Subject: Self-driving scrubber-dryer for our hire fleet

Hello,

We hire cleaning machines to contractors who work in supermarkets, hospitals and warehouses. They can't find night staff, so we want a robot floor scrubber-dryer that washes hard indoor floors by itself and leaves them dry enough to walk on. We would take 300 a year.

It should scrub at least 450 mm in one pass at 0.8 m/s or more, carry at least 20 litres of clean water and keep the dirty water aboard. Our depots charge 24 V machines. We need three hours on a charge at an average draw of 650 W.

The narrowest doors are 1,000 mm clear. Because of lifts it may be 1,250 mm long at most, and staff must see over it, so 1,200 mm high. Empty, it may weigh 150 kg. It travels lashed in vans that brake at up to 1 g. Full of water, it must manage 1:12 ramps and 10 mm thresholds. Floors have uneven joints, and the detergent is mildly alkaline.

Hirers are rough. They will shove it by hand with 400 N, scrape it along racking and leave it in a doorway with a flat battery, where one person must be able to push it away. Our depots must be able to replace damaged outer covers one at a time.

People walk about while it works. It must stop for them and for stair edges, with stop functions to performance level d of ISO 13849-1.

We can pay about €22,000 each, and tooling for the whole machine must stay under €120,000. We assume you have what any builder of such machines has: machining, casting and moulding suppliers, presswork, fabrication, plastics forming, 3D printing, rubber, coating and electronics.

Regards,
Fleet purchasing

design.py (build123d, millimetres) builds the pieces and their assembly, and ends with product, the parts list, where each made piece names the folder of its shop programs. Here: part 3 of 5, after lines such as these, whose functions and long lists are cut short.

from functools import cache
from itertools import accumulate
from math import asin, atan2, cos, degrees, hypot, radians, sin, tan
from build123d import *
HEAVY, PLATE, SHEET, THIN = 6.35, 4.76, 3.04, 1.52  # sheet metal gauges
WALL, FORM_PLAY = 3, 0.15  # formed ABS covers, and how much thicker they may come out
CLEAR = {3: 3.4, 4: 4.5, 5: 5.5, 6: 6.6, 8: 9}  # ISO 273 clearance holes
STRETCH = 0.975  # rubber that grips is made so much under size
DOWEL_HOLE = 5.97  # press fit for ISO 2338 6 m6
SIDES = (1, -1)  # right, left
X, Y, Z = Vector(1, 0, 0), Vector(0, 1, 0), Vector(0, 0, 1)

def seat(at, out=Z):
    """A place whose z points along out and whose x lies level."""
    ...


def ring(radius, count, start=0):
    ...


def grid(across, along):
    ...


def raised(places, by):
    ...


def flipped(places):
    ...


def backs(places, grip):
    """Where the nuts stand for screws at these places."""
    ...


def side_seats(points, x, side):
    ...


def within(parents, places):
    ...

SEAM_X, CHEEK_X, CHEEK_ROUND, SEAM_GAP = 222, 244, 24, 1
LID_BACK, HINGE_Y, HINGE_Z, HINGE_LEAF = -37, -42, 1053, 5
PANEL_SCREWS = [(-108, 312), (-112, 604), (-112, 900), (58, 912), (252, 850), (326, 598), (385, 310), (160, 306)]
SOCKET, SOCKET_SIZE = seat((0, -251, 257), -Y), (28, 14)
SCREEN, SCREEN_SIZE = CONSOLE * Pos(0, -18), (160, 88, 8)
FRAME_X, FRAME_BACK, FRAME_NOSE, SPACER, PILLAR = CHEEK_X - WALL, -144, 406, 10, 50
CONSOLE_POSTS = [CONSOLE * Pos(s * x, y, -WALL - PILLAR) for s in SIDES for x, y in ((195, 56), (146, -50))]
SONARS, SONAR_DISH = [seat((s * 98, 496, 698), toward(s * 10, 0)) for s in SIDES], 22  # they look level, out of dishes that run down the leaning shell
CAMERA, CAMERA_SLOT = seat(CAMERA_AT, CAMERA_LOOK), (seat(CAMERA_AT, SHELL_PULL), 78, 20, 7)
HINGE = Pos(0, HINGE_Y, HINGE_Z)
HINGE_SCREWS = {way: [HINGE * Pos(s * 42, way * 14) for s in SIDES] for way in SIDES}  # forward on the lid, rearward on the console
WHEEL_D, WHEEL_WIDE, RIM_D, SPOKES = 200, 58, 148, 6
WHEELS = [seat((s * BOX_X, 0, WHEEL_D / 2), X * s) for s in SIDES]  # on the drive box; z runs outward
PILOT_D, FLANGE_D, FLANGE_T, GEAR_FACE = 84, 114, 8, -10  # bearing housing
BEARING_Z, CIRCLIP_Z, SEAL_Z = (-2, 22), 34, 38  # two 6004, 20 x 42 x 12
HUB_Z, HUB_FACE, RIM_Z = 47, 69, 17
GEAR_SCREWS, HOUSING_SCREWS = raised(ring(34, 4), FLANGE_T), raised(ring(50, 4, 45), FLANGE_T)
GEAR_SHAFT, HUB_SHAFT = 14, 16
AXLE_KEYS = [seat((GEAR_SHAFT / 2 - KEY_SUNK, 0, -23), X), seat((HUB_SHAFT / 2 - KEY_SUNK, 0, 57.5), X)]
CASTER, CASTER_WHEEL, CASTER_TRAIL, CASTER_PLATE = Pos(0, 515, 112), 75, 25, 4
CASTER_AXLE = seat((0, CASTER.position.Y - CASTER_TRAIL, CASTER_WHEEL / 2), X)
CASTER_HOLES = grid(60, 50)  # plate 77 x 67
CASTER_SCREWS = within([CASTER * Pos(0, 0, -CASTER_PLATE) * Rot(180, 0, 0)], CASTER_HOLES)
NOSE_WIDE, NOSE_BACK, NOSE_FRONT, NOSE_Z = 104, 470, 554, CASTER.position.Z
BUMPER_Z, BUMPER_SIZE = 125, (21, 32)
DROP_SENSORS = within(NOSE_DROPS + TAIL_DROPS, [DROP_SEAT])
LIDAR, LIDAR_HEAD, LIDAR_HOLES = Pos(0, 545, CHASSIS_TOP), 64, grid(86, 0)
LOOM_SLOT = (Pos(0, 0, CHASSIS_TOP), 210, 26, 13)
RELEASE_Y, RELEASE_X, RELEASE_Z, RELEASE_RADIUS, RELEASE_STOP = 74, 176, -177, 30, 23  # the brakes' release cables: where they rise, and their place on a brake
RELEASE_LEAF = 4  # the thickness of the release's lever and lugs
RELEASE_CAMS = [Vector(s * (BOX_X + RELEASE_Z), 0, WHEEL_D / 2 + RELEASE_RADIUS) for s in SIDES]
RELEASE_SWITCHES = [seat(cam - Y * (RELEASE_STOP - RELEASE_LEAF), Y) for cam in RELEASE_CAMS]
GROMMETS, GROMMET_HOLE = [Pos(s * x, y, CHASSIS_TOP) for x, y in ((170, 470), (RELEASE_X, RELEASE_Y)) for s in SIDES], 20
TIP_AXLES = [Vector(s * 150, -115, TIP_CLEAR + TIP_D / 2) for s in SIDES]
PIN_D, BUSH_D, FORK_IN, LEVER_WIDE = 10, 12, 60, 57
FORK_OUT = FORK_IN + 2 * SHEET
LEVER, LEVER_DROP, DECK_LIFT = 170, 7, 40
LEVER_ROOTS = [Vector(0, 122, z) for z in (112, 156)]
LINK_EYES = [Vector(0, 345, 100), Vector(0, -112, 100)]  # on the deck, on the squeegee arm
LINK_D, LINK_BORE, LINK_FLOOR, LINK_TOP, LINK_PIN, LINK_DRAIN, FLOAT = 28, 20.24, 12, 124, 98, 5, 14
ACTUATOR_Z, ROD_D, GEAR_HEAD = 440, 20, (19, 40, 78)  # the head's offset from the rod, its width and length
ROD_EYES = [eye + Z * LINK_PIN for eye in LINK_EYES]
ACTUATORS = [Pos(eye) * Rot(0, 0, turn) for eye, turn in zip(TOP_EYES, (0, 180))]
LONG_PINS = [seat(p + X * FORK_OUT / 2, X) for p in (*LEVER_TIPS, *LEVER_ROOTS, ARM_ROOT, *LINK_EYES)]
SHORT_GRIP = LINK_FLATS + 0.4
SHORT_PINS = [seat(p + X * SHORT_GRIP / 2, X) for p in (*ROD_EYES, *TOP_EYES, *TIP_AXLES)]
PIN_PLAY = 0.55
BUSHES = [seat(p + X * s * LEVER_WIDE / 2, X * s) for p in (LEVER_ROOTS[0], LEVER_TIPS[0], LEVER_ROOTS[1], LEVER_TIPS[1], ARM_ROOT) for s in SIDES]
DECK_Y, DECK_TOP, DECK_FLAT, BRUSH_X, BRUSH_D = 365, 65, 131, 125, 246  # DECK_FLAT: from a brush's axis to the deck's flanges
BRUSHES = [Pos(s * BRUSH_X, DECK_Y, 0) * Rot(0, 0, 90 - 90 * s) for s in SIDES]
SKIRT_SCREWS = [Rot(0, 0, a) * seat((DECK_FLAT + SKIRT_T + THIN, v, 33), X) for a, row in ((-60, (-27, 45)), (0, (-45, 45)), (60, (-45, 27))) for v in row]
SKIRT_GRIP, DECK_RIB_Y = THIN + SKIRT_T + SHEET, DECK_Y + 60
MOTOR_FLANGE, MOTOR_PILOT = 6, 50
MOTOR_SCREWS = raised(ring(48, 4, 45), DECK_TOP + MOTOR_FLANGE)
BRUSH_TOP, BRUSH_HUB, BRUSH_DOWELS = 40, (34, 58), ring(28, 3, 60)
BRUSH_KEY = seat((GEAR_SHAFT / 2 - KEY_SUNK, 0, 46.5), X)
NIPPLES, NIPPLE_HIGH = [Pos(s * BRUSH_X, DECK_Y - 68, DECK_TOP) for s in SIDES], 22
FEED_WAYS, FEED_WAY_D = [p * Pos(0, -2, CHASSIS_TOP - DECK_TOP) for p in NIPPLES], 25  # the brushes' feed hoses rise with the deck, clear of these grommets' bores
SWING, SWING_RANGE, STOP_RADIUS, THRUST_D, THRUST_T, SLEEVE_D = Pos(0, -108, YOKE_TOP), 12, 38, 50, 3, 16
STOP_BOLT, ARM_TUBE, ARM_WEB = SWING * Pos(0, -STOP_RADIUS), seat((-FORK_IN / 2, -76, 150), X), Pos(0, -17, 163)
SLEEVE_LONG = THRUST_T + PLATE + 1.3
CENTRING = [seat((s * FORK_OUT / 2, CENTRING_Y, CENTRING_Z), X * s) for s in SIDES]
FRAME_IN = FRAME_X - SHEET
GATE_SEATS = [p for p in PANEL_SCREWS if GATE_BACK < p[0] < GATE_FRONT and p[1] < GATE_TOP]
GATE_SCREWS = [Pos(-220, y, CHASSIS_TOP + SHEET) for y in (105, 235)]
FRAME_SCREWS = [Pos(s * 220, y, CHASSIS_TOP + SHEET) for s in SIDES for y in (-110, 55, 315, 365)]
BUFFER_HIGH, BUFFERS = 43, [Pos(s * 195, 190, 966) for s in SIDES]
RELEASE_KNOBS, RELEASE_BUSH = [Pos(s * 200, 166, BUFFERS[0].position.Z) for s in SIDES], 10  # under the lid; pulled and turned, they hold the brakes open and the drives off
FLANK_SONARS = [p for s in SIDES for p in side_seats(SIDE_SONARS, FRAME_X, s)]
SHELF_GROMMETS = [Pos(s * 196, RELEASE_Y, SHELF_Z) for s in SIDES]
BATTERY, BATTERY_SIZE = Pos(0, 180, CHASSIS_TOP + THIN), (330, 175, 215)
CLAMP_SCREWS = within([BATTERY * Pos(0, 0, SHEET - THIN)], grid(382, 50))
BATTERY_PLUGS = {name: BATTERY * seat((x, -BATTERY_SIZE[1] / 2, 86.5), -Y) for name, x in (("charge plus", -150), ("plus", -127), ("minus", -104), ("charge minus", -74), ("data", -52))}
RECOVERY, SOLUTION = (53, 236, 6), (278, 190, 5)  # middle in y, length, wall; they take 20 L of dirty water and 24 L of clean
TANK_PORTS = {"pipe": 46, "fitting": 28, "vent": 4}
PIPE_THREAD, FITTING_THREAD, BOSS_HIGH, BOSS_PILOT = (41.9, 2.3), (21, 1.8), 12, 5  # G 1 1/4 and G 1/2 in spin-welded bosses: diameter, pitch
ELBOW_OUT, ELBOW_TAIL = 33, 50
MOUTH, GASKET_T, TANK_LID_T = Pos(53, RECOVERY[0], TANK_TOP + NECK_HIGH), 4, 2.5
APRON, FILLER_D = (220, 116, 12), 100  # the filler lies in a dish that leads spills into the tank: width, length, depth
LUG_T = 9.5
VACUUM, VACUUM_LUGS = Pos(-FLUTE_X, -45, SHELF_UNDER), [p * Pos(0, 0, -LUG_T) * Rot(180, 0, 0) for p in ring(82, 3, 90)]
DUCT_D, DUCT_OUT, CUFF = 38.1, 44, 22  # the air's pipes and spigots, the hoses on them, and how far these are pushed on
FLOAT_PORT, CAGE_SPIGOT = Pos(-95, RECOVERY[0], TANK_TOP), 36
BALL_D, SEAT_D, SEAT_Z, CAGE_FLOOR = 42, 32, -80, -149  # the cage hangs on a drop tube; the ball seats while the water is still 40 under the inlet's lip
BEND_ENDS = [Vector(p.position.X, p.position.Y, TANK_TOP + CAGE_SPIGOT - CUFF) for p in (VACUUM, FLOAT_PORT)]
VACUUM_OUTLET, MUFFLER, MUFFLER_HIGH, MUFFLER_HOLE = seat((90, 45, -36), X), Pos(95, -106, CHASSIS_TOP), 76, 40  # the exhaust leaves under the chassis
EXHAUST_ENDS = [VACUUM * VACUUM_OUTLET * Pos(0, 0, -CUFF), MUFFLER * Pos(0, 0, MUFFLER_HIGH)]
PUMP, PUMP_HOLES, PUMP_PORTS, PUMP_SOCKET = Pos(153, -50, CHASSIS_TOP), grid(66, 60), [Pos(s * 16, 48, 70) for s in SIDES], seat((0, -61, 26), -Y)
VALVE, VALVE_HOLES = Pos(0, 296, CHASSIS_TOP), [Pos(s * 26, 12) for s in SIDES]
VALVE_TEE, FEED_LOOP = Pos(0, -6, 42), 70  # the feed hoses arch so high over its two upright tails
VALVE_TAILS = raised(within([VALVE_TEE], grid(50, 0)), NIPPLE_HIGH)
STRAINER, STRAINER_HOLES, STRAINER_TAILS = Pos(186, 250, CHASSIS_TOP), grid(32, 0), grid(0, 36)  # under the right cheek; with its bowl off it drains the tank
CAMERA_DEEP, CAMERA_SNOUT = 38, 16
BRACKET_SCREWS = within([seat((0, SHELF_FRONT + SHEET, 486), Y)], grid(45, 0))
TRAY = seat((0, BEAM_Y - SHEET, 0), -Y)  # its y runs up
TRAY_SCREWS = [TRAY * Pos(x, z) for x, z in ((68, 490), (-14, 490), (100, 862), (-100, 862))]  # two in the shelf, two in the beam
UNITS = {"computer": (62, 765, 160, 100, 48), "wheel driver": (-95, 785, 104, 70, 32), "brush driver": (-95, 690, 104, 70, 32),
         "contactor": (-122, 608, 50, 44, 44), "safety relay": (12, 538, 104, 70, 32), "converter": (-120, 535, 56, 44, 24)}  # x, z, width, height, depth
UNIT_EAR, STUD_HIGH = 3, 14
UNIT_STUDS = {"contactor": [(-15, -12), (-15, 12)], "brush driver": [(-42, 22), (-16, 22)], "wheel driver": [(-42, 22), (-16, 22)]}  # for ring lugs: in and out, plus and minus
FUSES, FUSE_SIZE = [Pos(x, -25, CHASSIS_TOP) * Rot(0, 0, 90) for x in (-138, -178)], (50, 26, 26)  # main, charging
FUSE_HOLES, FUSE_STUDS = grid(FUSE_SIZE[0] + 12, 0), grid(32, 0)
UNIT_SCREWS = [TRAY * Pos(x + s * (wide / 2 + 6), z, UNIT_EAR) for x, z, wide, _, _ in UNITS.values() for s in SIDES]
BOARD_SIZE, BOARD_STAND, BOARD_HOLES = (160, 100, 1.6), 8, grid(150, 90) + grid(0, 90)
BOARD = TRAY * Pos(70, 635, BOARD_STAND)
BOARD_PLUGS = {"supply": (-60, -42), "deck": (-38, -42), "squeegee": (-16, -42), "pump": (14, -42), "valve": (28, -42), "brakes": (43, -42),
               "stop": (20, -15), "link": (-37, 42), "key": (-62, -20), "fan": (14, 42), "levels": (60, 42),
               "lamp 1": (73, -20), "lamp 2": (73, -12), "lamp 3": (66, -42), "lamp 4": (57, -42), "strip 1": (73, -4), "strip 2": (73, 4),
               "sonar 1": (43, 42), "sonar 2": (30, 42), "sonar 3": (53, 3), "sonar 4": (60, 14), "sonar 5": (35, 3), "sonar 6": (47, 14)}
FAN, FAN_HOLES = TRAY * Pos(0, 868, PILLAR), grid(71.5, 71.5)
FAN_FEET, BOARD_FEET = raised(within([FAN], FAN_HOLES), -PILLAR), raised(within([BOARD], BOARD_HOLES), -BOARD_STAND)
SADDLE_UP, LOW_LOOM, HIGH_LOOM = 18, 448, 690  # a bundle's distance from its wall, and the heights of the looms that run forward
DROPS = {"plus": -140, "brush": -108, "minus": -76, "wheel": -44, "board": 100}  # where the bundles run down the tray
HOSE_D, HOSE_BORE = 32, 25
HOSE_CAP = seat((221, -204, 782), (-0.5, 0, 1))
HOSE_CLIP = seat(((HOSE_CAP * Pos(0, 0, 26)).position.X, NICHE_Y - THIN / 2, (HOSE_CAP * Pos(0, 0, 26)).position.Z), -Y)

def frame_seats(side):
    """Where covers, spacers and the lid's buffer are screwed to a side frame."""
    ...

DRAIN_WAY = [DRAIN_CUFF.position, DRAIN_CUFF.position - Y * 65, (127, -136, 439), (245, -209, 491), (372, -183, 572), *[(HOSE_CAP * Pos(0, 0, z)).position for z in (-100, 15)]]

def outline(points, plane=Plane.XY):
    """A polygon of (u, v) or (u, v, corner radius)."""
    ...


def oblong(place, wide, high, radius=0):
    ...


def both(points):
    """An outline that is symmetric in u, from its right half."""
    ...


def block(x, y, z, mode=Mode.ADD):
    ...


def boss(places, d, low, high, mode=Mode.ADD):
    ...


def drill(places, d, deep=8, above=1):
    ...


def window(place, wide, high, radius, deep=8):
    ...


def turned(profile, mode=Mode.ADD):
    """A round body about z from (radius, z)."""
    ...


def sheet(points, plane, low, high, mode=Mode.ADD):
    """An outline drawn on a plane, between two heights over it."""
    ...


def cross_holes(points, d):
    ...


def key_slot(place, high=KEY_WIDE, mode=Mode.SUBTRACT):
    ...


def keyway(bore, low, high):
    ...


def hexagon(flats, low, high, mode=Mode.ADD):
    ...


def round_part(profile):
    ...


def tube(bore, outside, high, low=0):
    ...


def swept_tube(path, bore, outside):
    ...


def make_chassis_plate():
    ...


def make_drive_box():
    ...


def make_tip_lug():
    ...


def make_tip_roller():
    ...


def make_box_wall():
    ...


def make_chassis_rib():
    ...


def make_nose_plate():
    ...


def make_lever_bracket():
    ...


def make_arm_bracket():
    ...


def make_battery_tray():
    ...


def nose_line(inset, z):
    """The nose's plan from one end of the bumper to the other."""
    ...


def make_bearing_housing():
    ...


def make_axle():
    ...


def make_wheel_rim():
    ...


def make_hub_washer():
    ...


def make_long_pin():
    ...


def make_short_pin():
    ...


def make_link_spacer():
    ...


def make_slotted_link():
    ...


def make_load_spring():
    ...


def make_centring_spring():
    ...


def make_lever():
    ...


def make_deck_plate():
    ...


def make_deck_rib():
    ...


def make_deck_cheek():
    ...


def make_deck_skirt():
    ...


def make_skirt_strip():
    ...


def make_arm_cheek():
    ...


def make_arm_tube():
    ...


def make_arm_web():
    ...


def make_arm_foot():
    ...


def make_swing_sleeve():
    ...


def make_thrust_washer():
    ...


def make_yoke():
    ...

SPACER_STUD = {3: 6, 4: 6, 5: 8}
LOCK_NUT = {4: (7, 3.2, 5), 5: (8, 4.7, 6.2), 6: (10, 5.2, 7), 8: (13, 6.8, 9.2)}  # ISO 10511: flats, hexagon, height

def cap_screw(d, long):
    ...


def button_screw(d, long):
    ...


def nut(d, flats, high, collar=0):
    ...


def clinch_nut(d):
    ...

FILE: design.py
def shoulder_screw(long):
    with BuildPart() as screw:
        turned([(0, -11), (3, -11), (3, 0), (3.99, 0), (3.99, long), (6.5, long), (6.5, long + 5.5), (0, long + 5.5)])
        hexagon(4, long + 2, long + 6, Mode.SUBTRACT)
    return screw.part


def make_e_clip():
    with BuildPart() as clip:
        add(tube(8, 16, 1))
        block((0, 9), (-3.3, 3.3), (0, 1), Mode.SUBTRACT)
    return clip.part


def make_circlip():
    with BuildPart() as clip:
        add(tube(38, 44.5, 1.75))
        block((0, 25), (-7, 7), (0, 2), Mode.SUBTRACT)
    return clip.part


def make_key():
    with BuildPart() as key:
        key_slot(Pos(), mode=Mode.ADD)
    return key.part


def flanged_bush(bore, long):
    r = bore / 2
    return round_part([(r + 0.02, -long), (r + 1.02, -long), (r + 1.02, 0), (r + 4, 0), (r + 4, 1), (r + 0.02, 1)])


def star_knob(d, stud, size):
    r = size / 2
    with BuildPart() as knob:
        turned([(0, -stud), (d / 2, -stud), (d / 2, 0), (0.45 * r, 0), (0.45 * r, 0.55 * r), (r, 0.7 * r), (r, 1.15 * r, 3), (0, 1.2 * r)])
        drill(ring(1.1 * r, 6), 0.6 * r, -r / 2, size)
    return knob.part


def grommet(wide, high):
    with BuildPart() as part:
        extrude(oblong(Pos(0, 0, -PLATE - 1), wide, high, high), PLATE + 1)
        extrude(oblong(Pos(), wide + 5, high + 5, high), 2)
        window(Pos(), wide - 6, high - 6, high)
    return part.part


# ================================================================ bought: drives
def make_tyre():
    r, bore, far = WHEEL_D / 2, STRETCH * RIM_D / 2, RIM_Z + WHEEL_WIDE
    return round_part([(bore, RIM_Z + 2), (RIM_D / 2 + 5, RIM_Z), (r, RIM_Z, 13), (r, far, 13), (RIM_D / 2 + 5, far), (bore, far - 2)])


def make_wheel_gear_case():
    with BuildPart() as case:
        turned([(15.05, -7), (17.98, -7), (17.98, GEAR_FACE), (40, GEAR_FACE), (40, -72), (31, -72), (31, -40), (15.05, -40)])
        drill(raised(GEAR_SCREWS, GEAR_FACE - FLANGE_T), 5, 10)
    return case.part


def make_wheel_gear_output():
    with BuildPart() as output:
        turned([(GEAR_SHAFT / 2, -8), (15, -8), (15, -40.2), (30, -40.2), (30, -71.8), (7.5, -71.8), (7.5, -45), (0, -45), (0, -37), (GEAR_SHAFT / 2, -37)])
        keyway(GEAR_SHAFT, -36, -7)
    return output.part


def make_wheel_stator():
    with BuildPart() as stator:
        turned([(5.05, -72), (39, -72), (39, -142, 3), (5.05, -142), (5.05, -134), (22.5, -134), (22.5, -80), (5.05, -80)])
        boss([seat((0, 36, -110), Y)], 14, 0, 5)
    return stator.part


def make_wheel_rotor():
    return round_part([(0, -48), (7, -48), (7, -70), (5, -70), (5, -80.2), (22, -80.2), (22, -133.8), (5, -133.8), (5, -146), (27, -146), (27, -150), (5, -150), (5, -181), (0, -181)])


def make_wheel_brake():
    with BuildPart() as brake:
        turned([(28, -142), (35, -142), (35, -168, 2), (5.5, -168), (5.5, -150.3), (28, -150.3)])
        block((-RELEASE_LEAF / 2, RELEASE_LEAF / 2), (25, 34), (-184, -166))  # the cam lever of the release
        for s in SIDES:  # the cable's sheath seats on the lug that lies forward, the switch on the other
            block((s * (RELEASE_STOP - RELEASE_LEAF), s * RELEASE_STOP), (20, 34), (-184, -166))
            drill([seat((s * RELEASE_STOP, RELEASE_RADIUS, RELEASE_Z), X * s)], 3.5, RELEASE_LEAF + 1)
    return brake.part


def make_release_switch():
    """Its contacts are closed only while the release lever is home and presses the plunger."""
    reach = RELEASE_STOP - 1.5 * RELEASE_LEAF
    with BuildPart() as switch:
        extrude(oblong(Pos(), 13, 8, 1), reach - 4)
        boss([Pos()], 3, 0, reach)
    return switch.part


def make_release_knob():
    return round_part([(0, -32), (RELEASE_BUSH / 2, -32), (RELEASE_BUSH / 2, 0), (8, 0), (8, 3), (4, 3), (4, 14), (12, 16), (12, 23, 3), (0, 24)])


def make_wheel_encoder():
    return round_part([(5.5, -168), (22, -168), (22, -186, 2), (0, -186), (0, -182), (5.5, -182)])


def make_brush_gear_case():
    top = DECK_TOP + MOTOR_FLANGE
    with BuildPart() as case:
        turned([(9.05, 61), (MOTOR_PILOT / 2, 61), (MOTOR_PILOT / 2, DECK_TOP), (55, DECK_TOP), (55, top), (40, top), (40, 125), (31, 125), (31, 92), (9.05, 92)])
        drill(MOTOR_SCREWS, CLEAR[6])
    return case.part


def make_brush_gear_output():
    low, high = BRUSH_HUB
    with BuildPart() as output:
        turned([(0, low + 0.5), (GEAR_SHAFT / 2 - 0.01, low + 0.5), (GEAR_SHAFT / 2 - 0.01, high), (9, high), (9, 92.2), (30, 92.2), (30, 124.8), (7.5, 124.8), (7.5, 100), (0, 100)])
        key_slot(BRUSH_KEY)
        drill([seat((0, 0, low + 0.5), -Z)], 5, 12)
    return output.part


def make_brush_stator():
    return round_part([(5.05, 125), (38, 125), (38, 226, 5), (8, 226), (8, 234), (0, 234), (0, 221), (5.05, 221), (5.05, 213), (22.5, 213), (22.5, 133), (5.05, 133)])


def make_brush_rotor():
    return round_part([(0, 103), (7, 103), (7, 123), (5, 123), (5, 133.2), (22, 133.2), (22, 212.8), (5, 212.8), (5, 220), (0, 220)])


def brush_hub_profile():
    low, high = BRUSH_HUB
    bore = GEAR_SHAFT / 2
    return [(bore, low), (16.9, low), (17.9, low + 1), (17.9, BRUSH_TOP), (36, BRUSH_TOP), (36, BRUSH_TOP + 8), (16, BRUSH_TOP + 8), (16, high - 1), (15, high), (bore, high)]


def make_brush_hub():
    with BuildPart() as hub:
        turned(brush_hub_profile())
        keyway(GEAR_SHAFT, *BRUSH_HUB)
        drill(raised(BRUSH_DOWELS, BRUSH_TOP + 8), DOWEL_HOLE, 9)
    return hub.part


def make_brush():
    r = BRUSH_D / 2
    with BuildPart() as brush:
        turned([(0, 20), (78, 24), (76, 0), (r, 0), (r - 4, 24), (r - 2, 24), (r - 2, BRUSH_TOP), (78, BRUSH_TOP), (74, 32), (62, 32), (58, BRUSH_TOP), (18, BRUSH_TOP), (18, 24.5), (0, 24.5)])
        drill(raised(BRUSH_DOWELS, BRUSH_TOP), 6.2, 10)
        drill(raised(ring(68, 8), BRUSH_TOP), 10, 20)  # the solution's way to the bristles
        drill(raised(ring(r, 36), 23), 8, 24)  # tufts
    return brush.part


def make_brush_plate():
    return tube(8, 36, 27, 24.5)


def make_pot_magnet():
    return round_part([(2.75, 0), (16, 0), (16, 7), (5.5, 7), (5.5, 3), (2.75, 3)])


def make_actuator_case():
    with BuildPart() as case:
        block((-9.5, 9.5), (-10, 10), (-15, 10))
        chamfer(case.edges(), 1)  # the tang leads into its fork
        extrude(oblong(Pos(0, GEAR_HEAD[0], -13), *GEAR_HEAD[1:], 19), -40)
        boss([Pos()], 30, -150, -50)
        boss([Pos(0, 38)], 37, -135, -50)
        cross_holes([(0, 0, 0)], PIN_D)
        drill([Pos(0, 0, -56)], ROD_D + 0.1, 150)
    return case.part


def make_actuator_rod():
    eye = ROD_EYES[0].Z - ACTUATOR_Z
    with BuildPart() as rod:
        boss([Pos()], ROD_D, eye - 10, -112)
        chamfer(rod.edges().sort_by(Axis.Z)[0], 1)
        cross_holes([(0, 0, eye)], PIN_D)
    return rod.part


def make_caster_plate():
    with BuildPart() as plate:
        extrude(oblong(Pos(), 77, 67, 8), -CASTER_PLATE)
        turned([(0, -4), (25, -4), (25, -12), (8, -12), (8, -17.2), (12, -17.2), (12, -20), (0, -20)])
        drill(CASTER_HOLES, CLEAR[8])
    return plate.part


def make_caster_fork():
    axle = Vector(0, -CASTER_TRAIL, CASTER_WHEEL / 2 - NOSE_Z)
    with BuildPart() as fork:
        add(tube(16.1, 52, -12.1, -17.1))
        for s in SIDES:
            sheet([(18, -16), (axle.Y + 8, axle.Z - 11, 8), (axle.Y - 13, axle.Z - 8, 8), (-18, -16)], Plane.YZ, s * 14.2, s * 17.2)
        boss([seat(axle, X)], 10, -18, 18)
    return fork.part


def make_caster_wheel():
    r = CASTER_WHEEL / 2
    return round_part([(5.05, -14), (12, -14), (14, -12.5), (r, -12.5, 6), (r, 12.5, 6), (14, 12.5), (12, 14), (5.05, 14)])


# ================================================================ bought: air and water
def make_vacuum_motor():
    with BuildPart() as motor:
        turned([(16, -GASKET_T), (72.5, -GASKET_T, 6), (72.5, -64, 6), (45, -64), (45, -145, 10), (0, -145), (0, -56), (66, -56), (66, -14), (16, -14)])
        boss(VACUUM_LUGS, 22, -LUG_T, 0)
        boss([VACUUM_OUTLET], DUCT_D, -50, 0)
        drill([VACUUM_OUTLET], 33, 65)
        drill(VACUUM_LUGS, CLEAR[5], 11)
        drill(backs(VACUUM_LUGS, LUG_T), 8, 1.5)  # for the studs' flanges
        drill([p * Pos(0, 0, -145) for p in ring(24, 10)], 9, 1, 3)
        boss([seat((0, -45, -115), -Y)], 16, -2, 8)  # socket
    return motor.part


def make_vacuum_stud():
    return round_part([(0, 0), (3.25, 0), (3.25, 1), (2.5, 1), (2.5, 20), (0, 20)])


def make_exhaust_hose():
    start, end = (p.position for p in EXHAUST_ENDS)
    with BuildLine() as path:
        FilletPolyline(start, (end.X, start.Y, start.Z), end + Z * 67, end, radius=80)
    return swept_tube(path.wire(), STRETCH * DUCT_D, DUCT_OUT)


def make_muffler():
    nose, top = MUFFLER_HOLE / 2 + 0.3, MUFFLER_HIGH + CUFF
    return round_part([(16, -14), (nose - 1, -14), (nose + 1, -PLATE - 0.5), (nose, -PLATE - 0.5), (nose, 0), (27, 0), (27, MUFFLER_HIGH, 4), (DUCT_D / 2, MUFFLER_HIGH), (DUCT_D / 2, top), (16, top)])


def make_pipe_seal():
    inner, outer = STRETCH * DUCT_D / 2, TANK_PORTS["pipe"] / 2 + 0.4
    return round_part([(inner, 0), (outer, 0), (outer, SHEET), (27, SHEET), (27, 14, 2), (inner, 14)])


def make_return_bend():
    first, last = (end + Z * (CUFF + 2) for end in BEND_ENDS)
    with BuildLine() as path:
        Line(BEND_ENDS[0], first)
        TangentArc(first, last, tangent=Z)
        Line(last, BEND_ENDS[1])
    return swept_tube(path.wire(), STRETCH * DUCT_D, DUCT_OUT)


def make_float_cage():
    neck, room = PIPE_THREAD[0] / 2, BALL_D / 2 + 0.3
    with BuildPart() as cage:
        turned([(SEAT_D / 2, CAGE_SPIGOT), (DUCT_D / 2, CAGE_SPIGOT), (DUCT_D / 2, BOSS_HIGH), (neck, BOSS_HIGH), (neck, -BOSS_PILOT - 2), (DUCT_D / 2, -BOSS_PILOT - 4),
                (DUCT_D / 2, SEAT_Z + 3), (room + 3, SEAT_Z + 3), (room + 3, CAGE_FLOOR - 3, 3), (6, CAGE_FLOOR - 3), (0, CAGE_FLOOR - 3),
                (0, CAGE_FLOOR), (room, CAGE_FLOOR), (room, SEAT_Z), (SEAT_D / 2, SEAT_Z)])
        for place in ring(0, 4):
            window(place * seat((room, 0, (SEAT_Z + CAGE_FLOOR) / 2 - 1), X), 20, SEAT_Z - CAGE_FLOOR - 4, 4, 5)
    return cage.part


def make_float_ball():
    with BuildPart() as ball:
        Sphere(BALL_D / 2)
    return ball.part


def tank_boss(port, d):
    pilot = TANK_PORTS[port] / 2
    return round_part([(d / 2, -BOSS_PILOT), (pilot, -BOSS_PILOT), (pilot, 0), (pilot + 5, 0), (pilot + 5, 4), (d / 2 + 6, 5), (d / 2 + 6, BOSS_HIGH), (d / 2, BOSS_HIGH)])


def hose_clamp(d):
    with BuildPart() as clamp:
        add(tube(d - 0.6, d + 1, 15, 6))
        block((-8, 8), (d / 2, d / 2 + 9), (6, 15))
    return clamp.part


def tank_elbow(tail, nose):
    """An elbow that is screwed into a boss and reaches so far into the tank; tail is the spigot for its hose."""
    down, neck = seat((0, 0, ELBOW_OUT), -Y), PIPE_THREAD[0] / 2
    with BuildPart() as elbow:
        turned([(0, -BOSS_PILOT), (neck, -BOSS_PILOT), (neck, BOSS_HIGH + 2), (19, BOSS_HIGH + 2), (19, ELBOW_OUT + 20, 8), (0, ELBOW_OUT + 20)])
        boss([Pos()], DUCT_D, -nose, 0)
        boss([down], tail, 0, ELBOW_TAIL)
        drill([Pos(0, 0, ELBOW_OUT + 14)], 31, ELBOW_OUT + 15 + nose)
        boss([down], tail - 4, 0, ELBOW_TAIL + 1, Mode.SUBTRACT)
    return elbow.part


def make_debris_basket():
    """It hangs by its soft collar on the inlet's nose, under the tank's mouth."""
    with BuildPart() as basket:
        block((-28, 28), (-62, 25), (-62, -14))
        block((-27, 27), (-61, 26), (-61, -24), Mode.SUBTRACT)
        drill([Pos(0, 0, -14)], STRETCH * DUCT_D, 11)
        for x in range(-20, 21, 8):
            block((x - 1, x + 1), (-63, -20), (-63, -28), Mode.SUBTRACT)
    return basket.part


def make_drain_hose():
    with BuildLine() as path:
        FilletPolyline(*DRAIN_WAY, radius=3 * HOSE_D)
    return swept_tube(path.wire(), HOSE_BORE, HOSE_D)


def make_drain_cap():
    r = STRETCH * HOSE_D / 2
    return round_part([(r, 1), (18.5, 1), (20, 12), (20, 42), (24, 44), (24, 66, 5), (0, 68), (0, 15), (r, 15)])


def make_hose_clip():
    hold = HOSE_CLIP.inverse() * HOSE_CAP * Pos(0, 0, 26)
    with BuildPart() as clip:
        boss([Pos()], 14, 0, 16)
        boss([hold], 47, -8, 8)
        drill([hold], 40, 12, 12)
        block((-35, 35), (-35, 35), (46, 70), Mode.SUBTRACT)
        drill([Pos()], 5, 1, 10)
    return clip.part


def make_filler_cap():
    """A hollow plug whose bead catches under the tank's wall."""
    r, under = FILLER_D / 2 + 0.4, -SOLUTION[2] - 0.5
    return round_part([(0, 0), (r - 4, 0), (r - 4, -12), (r - 1.5, -12), (r + 0.8, under - 1), (r, under), (r, 0), (r + 5, 0), (r + 5, 4, 2), (8, 4), (8, 14), (15, 17), (15, 22, 2), (0, 22)])


def make_level_switch():
    neck = FITTING_THREAD[0] / 2
    with BuildPart() as switch:
        turned([(0, -60), (8, -60), (8, -20), (4, -20), (4, -BOSS_PILOT), (neck, -BOSS_PILOT), (neck, BOSS_HIGH), (0, BOSS_HIGH)])
        hexagon(24, BOSS_HIGH, BOSS_HIGH + 6)
    return switch.part


def make_outlet_tail():
    with BuildPart() as tail:
        boss([Pos()], FITTING_THREAD[0], -BOSS_PILOT, BOSS_HIGH)
        hexagon(24, BOSS_HIGH, BOSS_HIGH + 6)
        boss([Pos()], 13, BOSS_HIGH, 40)
        drill([Pos()], 10, 6, 41)
    return tail.part


def make_tank_valve():
    with BuildPart() as valve:
        extrude(oblong(Pos(0, 0, -PLATE), 44, 58, 8), -26)
        turned([(0, -28), (21, -28), (21, -40), (18, -40), (18, -76, 8), (0, -76)])  # the strainer's bowl
        boss(STRAINER_TAILS, 13, -PLATE, 22)
        boss([seat((22, 18, -18), X)], 12, -2, 6)  # the valve's stem and lever
        extrude(oblong(seat((28, 4, -18), X), 40, 12, 6), 4)
        drill(STRAINER_TAILS, 10, 22, 23)
        drill(STRAINER_HOLES, 5, PLATE + 10)
    return valve.part


def make_pump():
    with BuildPart() as pump:
        extrude(oblong(Pos(), 78, 74, 6), UNIT_EAR)
        boss([seat((0, 0, 26), Y)], 48, -55, 25)
        block((-27, 27), (25, 62), (2, 56))
        for port, d in zip(PUMP_PORTS, (13, 9)):
            boss([port], d, -20, 0)
        boss([PUMP_SOCKET], 12, -6, 0)
        drill(PUMP_HOLES, CLEAR[4], 1, 4)
    return pump.part


def make_solenoid_valve():
    with BuildPart() as valve:
        extrude(oblong(Pos(0, 2), 64, 34, 4), UNIT_EAR)
        block((-16, 16), (-15, 15), (0, 52))
        boss([Pos(0, 3)], 24, 50, 82)
        boss([seat(VALVE_TEE.position, X)], 12, -31, 31)
        boss(VALVE_TAILS, 9, -NIPPLE_HIGH, 0)
        boss([seat(VALVE_TEE.position - Z * 16, X)], 9, 0, 28)
        drill(VALVE_HOLES, CLEAR[4], 1, 4)
    return valve.part


def make_hose_nipple():
    with BuildPart() as nipple:
        boss([Pos()], 8, -7, NIPPLE_HIGH)
        hexagon(12, 0, 5)
        drill([Pos()], 5, 8, NIPPLE_HIGH + 1)
    return nipple.part


# ================================================================ bought: electrics and fittings
def make_battery():
    wide, long, high = BATTERY_SIZE
    with BuildPart() as battery:
        extrude(oblong(Pos(), wide, long, 8), high)
        fillet(battery.edges().group_by(Axis.Z)[-1], 5)
        boss([BATTERY.inverse() * p for p in BATTERY_PLUGS.values()], 16, 0, 8)
        for s in SIDES:
            window(Pos(s * 110, 55, high), 70, 22, 8, 12)
    return battery.part

def cased_unit(wide, high, deep, studs, fins=0):
    with BuildPart() as unit:
        extrude(oblong(Pos(), wide, high, 4), deep)
        extrude(oblong(Pos(), wide + 24, min(high, 40) - 8, 4), UNIT_EAR)
        drill(grid(wide + 12, 0), CLEAR[4], 1, 4)
        for k in range(fins):
            window(Pos((k - (fins - 1) / 2) * (wide - 14) / fins, 10, deep), 4, high - 28, 0, 6)
        if studs:
            boss(studs, 12, deep - 7, deep + STUD_HIGH)  # each with its nut and boot
    return unit.part


def tray_unit(name, fins=0):
    return cased_unit(*UNITS[name][2:], [Pos(*p) for p in UNIT_STUDS.get(name, ())], fins)


def unit_place(name):
    return TRAY * Pos(*UNITS[name][:2])


def make_fan():
    with BuildPart() as fan:
        extrude(oblong(Pos(), 80, 80, 4), 25)
        drill([Pos()], 76, 1, 26)
        boss([Pos()], 32, 0, 23)
        for place in ring(26, 7):
            extrude(oblong(place, 26, 9), 3)
        drill(FAN_HOLES, CLEAR[4], 1, 26)
    return fan.part


def make_fan_guard():
    with BuildPart() as guard:
        for d in range(16, 80, 15):
            add(tube(d - 1.6, d + 1.6, 1.6))
        for place in ring(0, 4, 45)[:2]:
            extrude(oblong(place, 100, 3), 1.6)
        boss(FAN_HOLES, 8, 0, 1.6)
        drill(FAN_HOLES, CLEAR[4], 1, 2)
    return guard.part


def make_lidar():
    with BuildPart() as lidar:
        extrude(oblong(Pos(), 70, 70, 10), 36)
        extrude(oblong(Pos(), 98, 24, 6), UNIT_EAR)
        turned([(0, 0), (LIDAR_HEAD / 2, 0), (LIDAR_HEAD / 2, -46, 3), (0, -46)])
        drill(LIDAR_HOLES, CLEAR[4], 1, 4)
    return lidar.part


def make_camera():
    with BuildPart() as camera:
        extrude(oblong(Pos(0, 0, -CAMERA_SNOUT), 90, 25, 8), CAMERA_SNOUT - CAMERA_DEEP)
        extrude(oblong(Pos(), CAMERA_SLOT[1] - 3, 12, 6), -CAMERA_SNOUT)
        drill([Pos(x, 0) for x in (-27, -8, 27)], 9, 1)  # lenses and projector
        drill(raised(grid(45, 0), -CAMERA_DEEP), 4, 1, 7)
    return camera.part


def make_lamp():
    return round_part([(0, -22), (4, -22), (4, -16), (11, -16), (11, 0), (14, 0), (14, 3), (8, 7, 8), (0, 7)])  # with an M8 socket behind


def make_barrel_sensor():
    return round_part([(0, -25), (4, -25), (4, -19), (9, -19), (9, 0), (11, 0), (11, 3, 1), (0, 3)])  # with an M8 socket behind


def make_stop_button():
    return round_part([(0, -40), (11, -40), (11, 0), (14, 0), (14, 7), (9, 7), (9, 11), (18, 11), (18, 19, 5), (0, 20)])


def make_key_switch():
    with BuildPart() as switch:
        turned([(0, -35), (11, -35), (11, 0), (14, 0), (13, 5), (0, 5)])
        window(Pos(0, 0, 5), 2, 10, 0, 3)
    return switch.part


def make_antenna():
    return round_part([(0, -11), (3, -11), (3, 0), (5, 0), (4, 18, 3), (0, 18)])


def make_lid_knob():
    return round_part([(0, -11), (3, -11), (3, 0), (4.5, 0), (4.5, 4), (6, 5), (6, 8, 2), (0, 8)])


def make_screen():
    wide, high, radius = SCREEN_SIZE
    with BuildPart() as screen:
        extrude(oblong(Pos(), wide + 14, high + 18, radius), 3)
        extrude(oblong(Pos(), wide - 2, high, radius + 1), -24)
    return screen.part


def make_charge_socket():
    wide, high = SOCKET_SIZE
    with BuildPart() as socket:
        extrude(oblong(Pos(), wide + 4, high + 4, 4), 2)
        extrude(oblong(Pos(), wide - 0.2, high - 0.2, 3.5), -12)
        sheet(both([(wide / 2 + 0.5, -WALL - 0.3), (wide / 2 - 1, -9)]), Plane.XZ, -2.5, 2.5)  # barbs
        for s in SIDES:
            block((s * (wide / 2 - 2.5), s * (wide / 2 - 1.2)), (-4, 4), (-13, -1), Mode.SUBTRACT)
        drill(raised(grid(12, 0), 2), 6)
    return socket.part


def make_socket_cap():
    wide, high = SOCKET_SIZE
    with BuildPart() as cap:
        extrude(oblong(Pos(0, 0, 2), wide + 4, high + 4, 4), 2.5)
        extrude(oblong(Pos(0, -high / 2, 4), 12, 3), 5)
        boss(grid(12, 0), 6 / STRETCH, -4, 2)
    return cap.part


def make_strip_socket():
    with BuildPart() as socket:
        extrude(oblong(Pos(), 20, 26, 2), 2)
        extrude(oblong(Pos(), 9, 26), 12)
    return socket.part


def make_bumper():
    deep, high = BUMPER_SIZE
    under, over = NOSE_Z + PLATE - BUMPER_Z, NOSE_Z + 2 * PLATE - BUMPER_Z
    with BuildPart() as bumper:
        with BuildLine() as path:
            line = Spline(*nose_line(-1.5, BUMPER_Z))
        section = [(0, -high / 2), (deep, -high / 2, 11), (deep, high / 2, 11), (0, high / 2), (0, over), (7, over), (7, under), (0, under)]
        sweep(outline(section, Plane(line @ 0, x_dir=Z.cross(line % 0), z_dir=line % 0)), path=path.wire())
    return bumper.part


def hinge_leaf(way):
    axis = seat((0, 0, HINGE_LEAF), X)
    with BuildPart() as leaf:
        extrude(oblong(Pos(0, way * 13.7), 116, 16.6, 3), HINGE_LEAF)
        for low, high in ([(-29.8, 29.8)] if way > 0 else [(-55, -30), (30, 55)]):
            boss([axis], 2 * HINGE_LEAF - 0.4, low, high)
            block((low, high), (0, way * 8), (1, HINGE_LEAF))
        boss([axis], 5.1 if way > 0 else 5, -31, 31, Mode.SUBTRACT if way > 0 else Mode.ADD)
        drill([HINGE.inverse() * p for p in HINGE_SCREWS[way]], CLEAR[5], 1, 6)
    return leaf.part


def make_wire_saddle():
    with BuildPart() as saddle:
        extrude(oblong(Pos(), 26, 26, 2), 3.5)
        extrude(oblong(seat((0, 0, SADDLE_UP), Y), 30, 30, 3), 2.5, both=True)
        window(seat((0, 0, SADDLE_UP), Y), 27.6, 27.6, 1.8)
    return saddle.part


def make_lid_buffer():
    return round_part([(0, -6), (2.5, -6), (2.5, 0), (8, 0), (8, BUFFER_HIGH - 12), (2, BUFFER_HIGH), (0, BUFFER_HIGH)])


def at(places, piece):
    return [place * piece for place in places]


# ================================================================ words for the product's description
STEEL, STAINLESS, BAR_STAINLESS, BAR_ALUMINIUM, ACETAL = "mild steel S235", "stainless steel 304", "stainless steel 303", "aluminium 6061-T6", "acetal (POM)"
STRONG_STEEL = "structural steel S355"
BLACK, WHITE, CHARCOAL, RED = "black paint", "#f1f2f4 paint", "#24262e plastic", "#a02a32 rubber"
WHEEL_UNIT = "brushless gear motor 24 V 200 W, planetary gearbox 30:1 with keyed hollow output, spring-applied brake 1 N m with cable release and sealed release switch, encoder 1024"
BRUSH_UNIT = "gear motor 24 V 150 W, planetary gearbox 15:1, 200 rpm, sealed output"
ACTUATOR_UNIT = "self-locking linear actuator 24 V 20 W 750 N, stroke 75, end switches and Hall feedback"
DISC_UNIT = "disc brush 246 mm, nylon bristles, steel centre plate"
FLOAT_UNIT = "ball float shut-off G 1 1/4 with drop tube, spigot 38"
CASTER_UNIT, HINGE_UNIT = "swivel castor 75 mm polyurethane, 100 kg", "torque hinge 116 mm, 1.5 N m"
PITCH = {3: 0.5, 4: 0.7, 5: 0.8, 6: 1, 8: 1.25}


def made(folder, material, finish):
    return {"folder": folder, "material": material, "finish": finish}


def bought(name, finish, grams, **more):
    return {"bought": name, "finish": finish, "grams": grams, **more}


def thread(d, start, end, male=True, pitch=None, place=Pos()):
    x, y, _ = place.position
    return {"male": male, "d": d, "pitch": pitch or PITCH[d], "from": [x, y, start], "to": [x, y, end]}


def pipe_thread(sizes, male=True):
    return [thread(sizes[0], BOSS_HIGH, -BOSS_PILOT, male, sizes[1])]


def hex_spacer(d, long):
    return bought(f"hexagon standoff M{d} x {long} male-female", "zinc steel", round(d * d * long / 70), threads=[thread(d, 0, -SPACER_STUD[d]), thread(d, long, max(2, long - 10), False)])


def each(name, first, last=None):
    """The copies 1 to first, or first to last."""
    return [f"{name}-{k}" for k in (range(first, last + 1) if last else range(1, first + 1))]


def joined(kind, base, *others):
    return [[other, base, kind] for other in others]


def paired(kind, these, those):
    return [[a, b, kind] for a, b in zip(these, those)]


def joint(kind, name, on, moves, point, axis, **more):
    return {"name": name, "type": kind, "on": on, "moves": moves, "at": list(point), "axis": list(axis), **more}


def put(copies, way=None, travel=40, **more):
    return {"put": [copies] if isinstance(copies, str) else copies, **({"from": list(way), "travel": travel} if way is not None else {}), **more}


def put_along(copies, places, travel=30):
    return [put(copy, Plane(place).z_dir, travel) for copy, place in zip(copies, places)]


def group(name, *steps):
    return {"group": name, "steps": list(steps)}


def nuts_in(host):
    """The self-clinching nuts of a sheet piece, and their places."""
    return [(f"Clinch nut M{d}-{k}", place) for d, nuts in clinched.items() for k, (piece, place) in enumerate(nuts, 1) if piece == host]


def with_nuts(host):
    return [put(host), *put_along(*zip(*nuts_in(host)), travel=10)]


def lead(d, colour, *corners, bend=4):
    """A cable or hose along its corners, (x, y, z) on the frame or (x, y, z, body), bent to so many diameters."""
    points, bodies = [Vector(*tuple(c)[:3]) for c in corners], [(*c, "frame")[3] for c in corners]
    ways = [(b - a).normalized() for a, b in zip(points, points[1:])]
    through = [[bodies[0], points[0], ways[0]]]
    for k, (before, after) in enumerate(zip(ways, ways[1:]), 1):
        room = min((points[k] - points[j]).length * (0.9 if j in (0, len(ways)) else 0.48) for j in (k - 1, k + 1))
        reach = min(max(bend * d * tan(radians(before.get_angle(after) / 2)), 2 * d), room)
        through += [[bodies[k], points[k] - before * reach, before], [bodies[k], points[k] + after * reach, after]]
    return {"d": d, "finish": f"{colour} rubber", "through": [*through, [bodies[-1], points[-1], ways[-1]]]}


def feed_hose(tail, nipple):
    """From the valve to a brush: an upright loop that rolls, at one radius, as the deck rises and falls."""
    start, end = (VALVE * tail).position, nipple.position + Z * NIPPLE_HIGH
    crown = start + Z * FEED_LOOP
    return lead(11, "white", start, crown, (end.X, end.Y, crown.Z), (*end, "deck"), bend=4.5)


def from_board(plug, y, shift=0):
    """A lead's first two corners: its plug on the control board, and straight back to the lane at y."""
    point = (BOARD * Pos(*BOARD_PLUGS[plug], BOARD_SIZE[2])).position + X * shift
    return point, (point.X, y, point.Z)


def from_unit(name, x, y):
    """A lead's first two corners: the plug strip along a unit's lower edge, and straight back to the lane at y."""
    _, z, _, high, deep = UNITS[name]
    return (x, TRAY.position.Y - deep, z - high / 2 + 9), (x, y, z - high / 2 + 9)


def from_side(name, way, along, up, far):
    """A lead's first two corners: a plug in the side of a unit that faces this way, so far along it and up from the tray, and far out from there."""
    x, z, wide, high, _ = UNITS[name]
    point = Vector(x, TRAY.position.Y - up, z) + (way * wide / 2 + Z * along if way.X else way * high / 2 + X * along)
    return point, point + way * far


def from_relay(*plug):
    return from_side("safety relay", *plug)


def relay_drop(bundle, across, out, plug, low):
    """From a plug in the safety relay's lower side down through a saddle."""
    x, y = DROPS[bundle] + across, TRAY.position.Y - SADDLE_UP - out
    return *from_relay(-Z, *plug), (x, y, 466), (x, y, low)


def relay_loom(lane, along, up, front):
    """From a plug in the safety relay's right side along the tray, and up into the high loom."""
    start, end = high_loom(lane, front)
    plug, _ = from_relay(X, along, up, 0)
    return plug, (start[0], plug.Y, plug.Z), (start[0], -118 - (start[2] - HIGH_LOOM), start[2]), end


def stud(name, k, way):
    """Where a ring lug leaves a stud of a unit on the tray, upward (1) or downward (-1)."""
    return (unit_place(name) * Pos(*UNIT_STUDS[name][k], UNITS[name][4] + STUD_HIGH / 2)).position + Z * 6 * way


def fuse_stud(k, way):
    """Where a ring lug leaves a fuse, forward (1) or rearward (-1)."""
    return (FUSES[k] * FUSE_STUDS[way < 0] * Pos(6 * way, 0, FUSE_SIZE[2] + STUD_HIGH / 2)).position


def from_battery(plug, far):
    """A lead's first two corners: its plug on the battery, and so far behind it."""
    point = (BATTERY_PLUGS[plug] * Pos(0, 0, 8)).position
    return point, point - Y * far


def down(bundle, across, out, start, low):
    """From a lead's first corners down the tray, in its lane of a saddle, to the height low."""
    x, y = DROPS[bundle] + across, TRAY.position.Y - SADDLE_UP - out
    return *start, (*start[-1][:2], 545), (x, y, 484), (x, y, low)


def board_drop(plug, lane, y, low, shift=0):
    """From a plug on the board down through its saddle, in one of sixteen lanes."""
    return down("board", 6.5 * (lane % 4 - 1.5), 6.5 * (lane // 4 - 1.5), from_board(plug, y, shift), low)


def low_loom(side, across, up, front):
    """Forward under the shelf, in a lane of the saddles on a side frame."""
    x, z = side * (FRAME_IN - SADDLE_UP + across), LOW_LOOM + up
    return (x - side * 12, -95, z - 75), (x, -30, z), (x, front, z)


def high_loom(lane, front):
    """Forward beside the tanks, in one of twelve lanes."""
    x, z = FRAME_IN - SADDLE_UP + 6.5 * (lane // 3 - 1.5), HIGH_LOOM + 8 * (1 - lane % 3)
    return (x, -135, z), (x, front, z)


def behind(place, deep, more):
    """A lead's last two corners, into the back of a panel unit."""
    return (place * Pos(0, 0, -deep - more)).position, (place * Pos(0, 0, -deep)).position


def release_cable(k, side):
    """A Bowden cable from its knob to its brake: the sheath, and the bare wire on to the lever."""
    cam = RELEASE_CAMS[k]
    stop, shelf, x = cam + Y * RELEASE_STOP, SHELF_GROMMETS[k].position, side * RELEASE_X
    sheath = (*behind(RELEASE_KNOBS[k], 32, 80)[::-1], shelf + Z * 90, shelf - Z * 60, (x, RELEASE_Y, 290), (x, RELEASE_Y, cam.Z), (cam.X, RELEASE_Y, cam.Z), stop)
    return [lead(5, "black", *sheath, bend=10), lead(1.5, "grey", stop - Y * RELEASE_LEAF, cam + Y * RELEASE_LEAF / 2)]


def wheel_steps(k, out):
    rings = [[f"Bearing outer ring-{n}", f"Bearing inner ring-{n}"] for n in (2 * k - 1, 2 * k)]
    across = Plane(WHEELS[k - 1]).x_dir
    return [group(f"wheel module {k}", put(f"Bearing housing-{k}"), put(rings[0], out, 60), put(f"Axle-{k}", out, 90), put(rings[1], out, 60), put(f"Circlip-{k}", out, 50),
                  put(f"Shaft seal-{k}", out, 50), put(each("Axle key", 2 * k - 1, 2 * k), across, 20),
                  put([*(f"Wheel {part}-{k}" for part in ("gear case", "gear output", "stator", "rotor", "brake", "encoder")), f"Release switch-{k}"], -out),
                  put(each("Gear screw", 4 * k - 3, 4 * k), out)),
            put(f"@wheel module {k}", out, 200), put(each("Housing screw", 4 * k - 3, 4 * k), out),
            group(f"wheel {k}", put(f"Wheel rim-{k}"), put(f"Tyre-{k}", out, 70)),
            put(f"@wheel {k}", out, 70), put(f"Hub washer-{k}", out), put(f"Hub screw-{k}", out)]


def brush_steps(k, out):
    screws = within([BRUSHES[k - 1]], SKIRT_SCREWS)
    return [put([f"Brush {part}-{k}" for part in ("gear case", "gear output", "stator", "rotor")], Z, 50), put(each("Motor screw", 4 * k - 3, 4 * k), Z),
            put(each("Motor nut", 4 * k - 3, 4 * k), -Z, 60), put(f"Brush key-{k}", out, 20), group(f"brush hub {k}", put(f"Brush hub-{k}"), put(each("Drive dowel", 3 * k - 2, 3 * k), -Z)),
            put(f"@brush hub {k}", -Z), put(f"Pot magnet-{k}", -Z), put(f"Magnet screw-{k}", -Z), put(f"Deck skirt-{k}", out, 120), put(f"Skirt strip-{k}", out, 120),
            *put_along(each("Skirt screw", 6 * k - 5, 6 * k), screws), *put_along(each("Skirt nut", 6 * k - 5, 6 * k), flipped(screws))]


def pin_steps(kind, *numbers, path=(X * 72,), clip=-Y):
    skip = len(LONG_PINS) * (kind == "Short")
    return [put([f"{kind} pin-{n}" for n in numbers], path=list(path)), put([f"E-clip-{n + skip}" for n in numbers], clip, 14)]


def strut_steps(k, tool):
    """Link, spring and actuator are pressed together and pinned on the bench."""
    return group(f"{tool} strut", put(f"Slotted link-{k}"), put(f"Load spring-{k}", Z, 120), put([f"Actuator case-{k}", f"Actuator rod-{k}"], Z), *pin_steps("Short", k))


def drop_steps(first, last):
    seats, skip = DROP_SENSORS[first - 1:last], len(SONARS + FLANK_SONARS)
    return put_along([*each("Drop sensor", first, last), *each("Sensor nut", first + skip, last + skip)], seats + flipped(seats))


def side_steps(k, side, out):
    return [group(f"{side} trim", put(f"{side} cheek-1"), put(f"LED tape-{k}", out), put(f"{side} diffuser-1", out)),
            put(f"@{side} trim", out, 60),
            group(f"{side} cover", put(f"{side} panel-1"), put(each("Panel boss", 8 * k - 7, 8 * k), -out)),
            put(f"@{side} cover", out), put(each("Panel screw", 8 * k - 7, 8 * k), out)]


if __name__ == "__main__":
    dowel = round_part([(0, 0), (2.4, 0), (3, 0.6), (3, 15.4), (2.4, 16), (0, 16)])
    bearings = within(WHEELS, [Pos(0, 0, z) for z in BEARING_Z])
    panel_seats = [p for s in SIDES for p in side_seats(PANEL_SCREWS, CHEEK_X, s)]
    clinched = {d: [(host, place) for host, screws, grip in hosts for place in backs(screws, grip)] for d, hosts in {
        3: [("Electronics tray-1", BOARD_FEET, SHEET)],
        4: [("Electronics tray-1", raised(UNIT_SCREWS, -UNIT_EAR) + FAN_FEET, SHEET), ("Shelf-1", BRACKET_SCREWS, 2 * SHEET)],
        5: [("Right frame-1", frame_seats(1), SHEET), ("Left frame-1", frame_seats(-1), SHEET), ("Battery gate-1", side_seats(GATE_SEATS, FRAME_X, -1), SHEET),
            ("Shelf-1", TRAY_SCREWS[:2], 2 * SHEET), ("Rear beam-1", TRAY_SCREWS[2:], SHEET + PLATE), ("Console plate-1", CONSOLE_POSTS + raised(HINGE_SCREWS[-1], -WALL), PLATE)],
        6: [("Chassis plate-1", FRAME_SCREWS + GATE_SCREWS + CLAMP_SCREWS, SHEET + PLATE)]}.items()}
    assembly = Compound(children=[
        Location() * make_chassis_plate(),  # Chassis plate-1
        Location() * make_drive_box(),  # Drive box-1
        Location() * make_box_wall(),  # Box wall-1
        *at(within([Pos(axle) for axle in TIP_AXLES], grid(SHORT_GRIP - SHEET, 0)), make_tip_lug()),  # Tip lug
        *at([seat(axle, X) for axle in TIP_AXLES], make_tip_roller()),  # Tip roller
        *at(grid(NOSE_WIDE - PLATE, 0), make_chassis_rib()),  # Chassis rib
        Location() * make_nose_plate(),  # Nose plate-1
        Location() * make_lever_bracket(),  # Lever bracket-1
        Location() * make_arm_bracket(),  # Arm bracket-1
        BATTERY * make_battery_tray(),  # Battery tray-1
        *at([place for _, place in clinched[3]], clinch_nut(3)),  # Clinch nut M3
        *at([place for _, place in clinched[4]], clinch_nut(4)),  # Clinch nut M4
        *at([place for _, place in clinched[5]], clinch_nut(5)),  # Clinch nut M5
        *at([place for _, place in clinched[6]], clinch_nut(6)),  # Clinch nut M6
        LOOM_SLOT[0] * grommet(*LOOM_SLOT[1:3]),  # Loom grommet-1
        *at(GROMMETS + SHELF_GROMMETS, grommet(GROMMET_HOLE, GROMMET_HOLE)),  # Grommet
        *at(FEED_WAYS, grommet(FEED_WAY_D, FEED_WAY_D)),  # Feed grommet
        CASTER * make_caster_plate(),  # Caster plate-1
        CASTER * make_caster_fork(),  # Caster fork-1
        CASTER_AXLE * make_caster_wheel(),  # Caster wheel-1
        *at(CASTER_SCREWS, button_screw(8, 20)),  # Caster screw
        *at(backs(CASTER_SCREWS, CASTER_PLATE + PLATE), nut(8, *LOCK_NUT[8])),  # Caster nut
        *at(WHEELS, make_bearing_housing()),  # Bearing housing
        *at(WHEELS, make_axle()),  # Axle
        *at(bearings, tube(27.1, 42, 12)),  # Bearing outer ring
        *at(bearings, tube(20, 27, 12)),  # Bearing inner ring
        *at(raised(WHEELS, CIRCLIP_Z), make_circlip()),  # Circlip
        *at(raised(WHEELS, SEAL_Z), tube(20.02, 42, 6)),  # Shaft seal
        *at(within(WHEELS, AXLE_KEYS), make_key()),  # Axle key
        *at(WHEELS, make_wheel_gear_case()),  # Wheel gear case
        *at(WHEELS, make_wheel_gear_output()),  # Wheel gear output
        *at(WHEELS, make_wheel_stator()),  # Wheel stator
        *at(WHEELS, make_wheel_rotor()),  # Wheel rotor
        *at(WHEELS, make_wheel_brake()),  # Wheel brake
        *at(RELEASE_SWITCHES, make_release_switch()),  # Release switch
        *at(WHEELS, make_wheel_encoder()),  # Wheel encoder
        *at(within(WHEELS, GEAR_SCREWS), cap_screw(5, 25)),  # Gear screw
        *at(within(WHEELS, HOUSING_SCREWS), cap_screw(6, 16)),  # Housing screw
        *at(WHEELS, make_wheel_rim()),  # Wheel rim
        *at(WHEELS, make_tyre()),  # Tyre
        *at(raised(WHEELS, HUB_FACE), make_hub_washer()),  # Hub washer
        *at(raised(WHEELS, HUB_FACE + SHEET), button_screw(6, 16)),  # Hub screw
        *at([Pos(root) * Rot(-LEVER_DROP, 0, 0) for root in LEVER_ROOTS], make_lever()),  # Lever
        *at(BUSHES, flanged_bush(PIN_D, 5)),  # Pivot bush
        *at(LONG_PINS, make_long_pin()),  # Long pin
        *at(SHORT_PINS, make_short_pin()),  # Short pin
        *at(raised(LONG_PINS, -FORK_OUT - PIN_PLAY - 1.05) + raised(SHORT_PINS, -SHORT_GRIP - PIN_PLAY - 1.05), make_e_clip()),  # E-clip
        *at(ACTUATORS, make_actuator_case()),  # Actuator case
        *at(ACTUATORS, make_actuator_rod()),  # Actuator rod
        *at([Pos(eye) for eye in LINK_EYES], make_slotted_link()),  # Slotted link
        *at([Pos(eye + Z * LINK_FLOOR) for eye in LINK_EYES], make_load_spring()),  # Load spring
        *at([seat(eye + X * s * (LINK_D / 2 + 0.2), X * s) for eye in LINK_EYES for s in SIDES], make_link_spacer()),  # Link spacer
        Location() * make_deck_plate(),  # Deck plate-1
        *at(grid(FORK_OUT - SHEET, 0), make_deck_cheek()),  # Deck cheek
        Pos(0, DECK_RIB_Y, DECK_TOP) * make_deck_rib(),  # Deck rib-1
        *at(BRUSHES, make_deck_skirt()),  # Deck skirt
        *at(BRUSHES, make_skirt_strip()),  # Skirt strip
        *at(within(BRUSHES, SKIRT_SCREWS), button_screw(5, 14)),  # Skirt screw
        *at(backs(within(BRUSHES, SKIRT_SCREWS), SKIRT_GRIP), nut(5, *LOCK_NUT[5])),  # Skirt nut
        *at(BRUSHES, make_brush_gear_case()),  # Brush gear case
        *at(BRUSHES, make_brush_gear_output()),  # Brush gear output
        *at(BRUSHES, make_brush_stator()),  # Brush stator
        *at(BRUSHES, make_brush_rotor()),  # Brush rotor
        *at(within(BRUSHES, MOTOR_SCREWS), cap_screw(6, 20)),  # Motor screw
        *at(backs(within(BRUSHES, MOTOR_SCREWS), MOTOR_FLANGE + SHEET), nut(6, *LOCK_NUT[6])),  # Motor nut
        *at(within(BRUSHES, [BRUSH_KEY]), make_key()),  # Brush key
        *at(BRUSHES, make_brush_hub()),  # Brush hub
        *at(raised(within(BRUSHES, BRUSH_DOWELS), BRUSH_TOP - 8), dowel),  # Drive dowel
        *at([p * Pos(0, 0, BRUSH_HUB[0]) * Rot(180, 0, 0) for p in BRUSHES], make_pot_magnet()),  # Pot magnet
        *at([p * Pos(0, 0, BRUSH_HUB[0] - 3) * Rot(180, 0, 0) for p in BRUSHES], button_screw(5, 12)),  # Magnet screw
        *at(BRUSHES, make_brush()),  # Brush
        *at(BRUSHES, make_brush_plate()),  # Brush plate
        *at(NIPPLES, make_hose_nipple()),  # Hose nipple
        *at(backs(NIPPLES, SHEET), nut(8, 13, 4)),  # Nipple nut
        *at(grid(FORK_OUT - SHEET, 0), make_arm_cheek()),  # Arm cheek
        ARM_TUBE * make_arm_tube(),  # Arm tube-1
        ARM_WEB * make_arm_web(),  # Arm web-1
        SWING * Pos(0, 0, THRUST_T) * make_arm_foot(),  # Arm foot-1
        SWING * Pos(0, 0, THRUST_T + PLATE) * flanged_bush(SLEEVE_D, 4.5),  # Swing bush-1
        SWING * make_thrust_washer(),  # Thrust washer-1
        SWING * make_swing_sleeve(),  # Swing sleeve-1
        SWING * Pos(0, 0, SLEEVE_LONG + 3) * button_screw(8, 30),  # Swing screw-1
        SWING * Pos(0, 0, -PLATE) * Rot(180, 0, 0) * nut(8, *LOCK_NUT[8]),  # Swing nut-1
        Location() * make_yoke(),  # Yoke-1
        STOP_BOLT * cap_screw(8, 16),  # Stop bolt-1
        *at(backs([STOP_BOLT], PLATE), nut(8, *LOCK_NUT[8])),  # Stop nut
        *at(CENTRING, make_centring_spring()),  # Centring spring
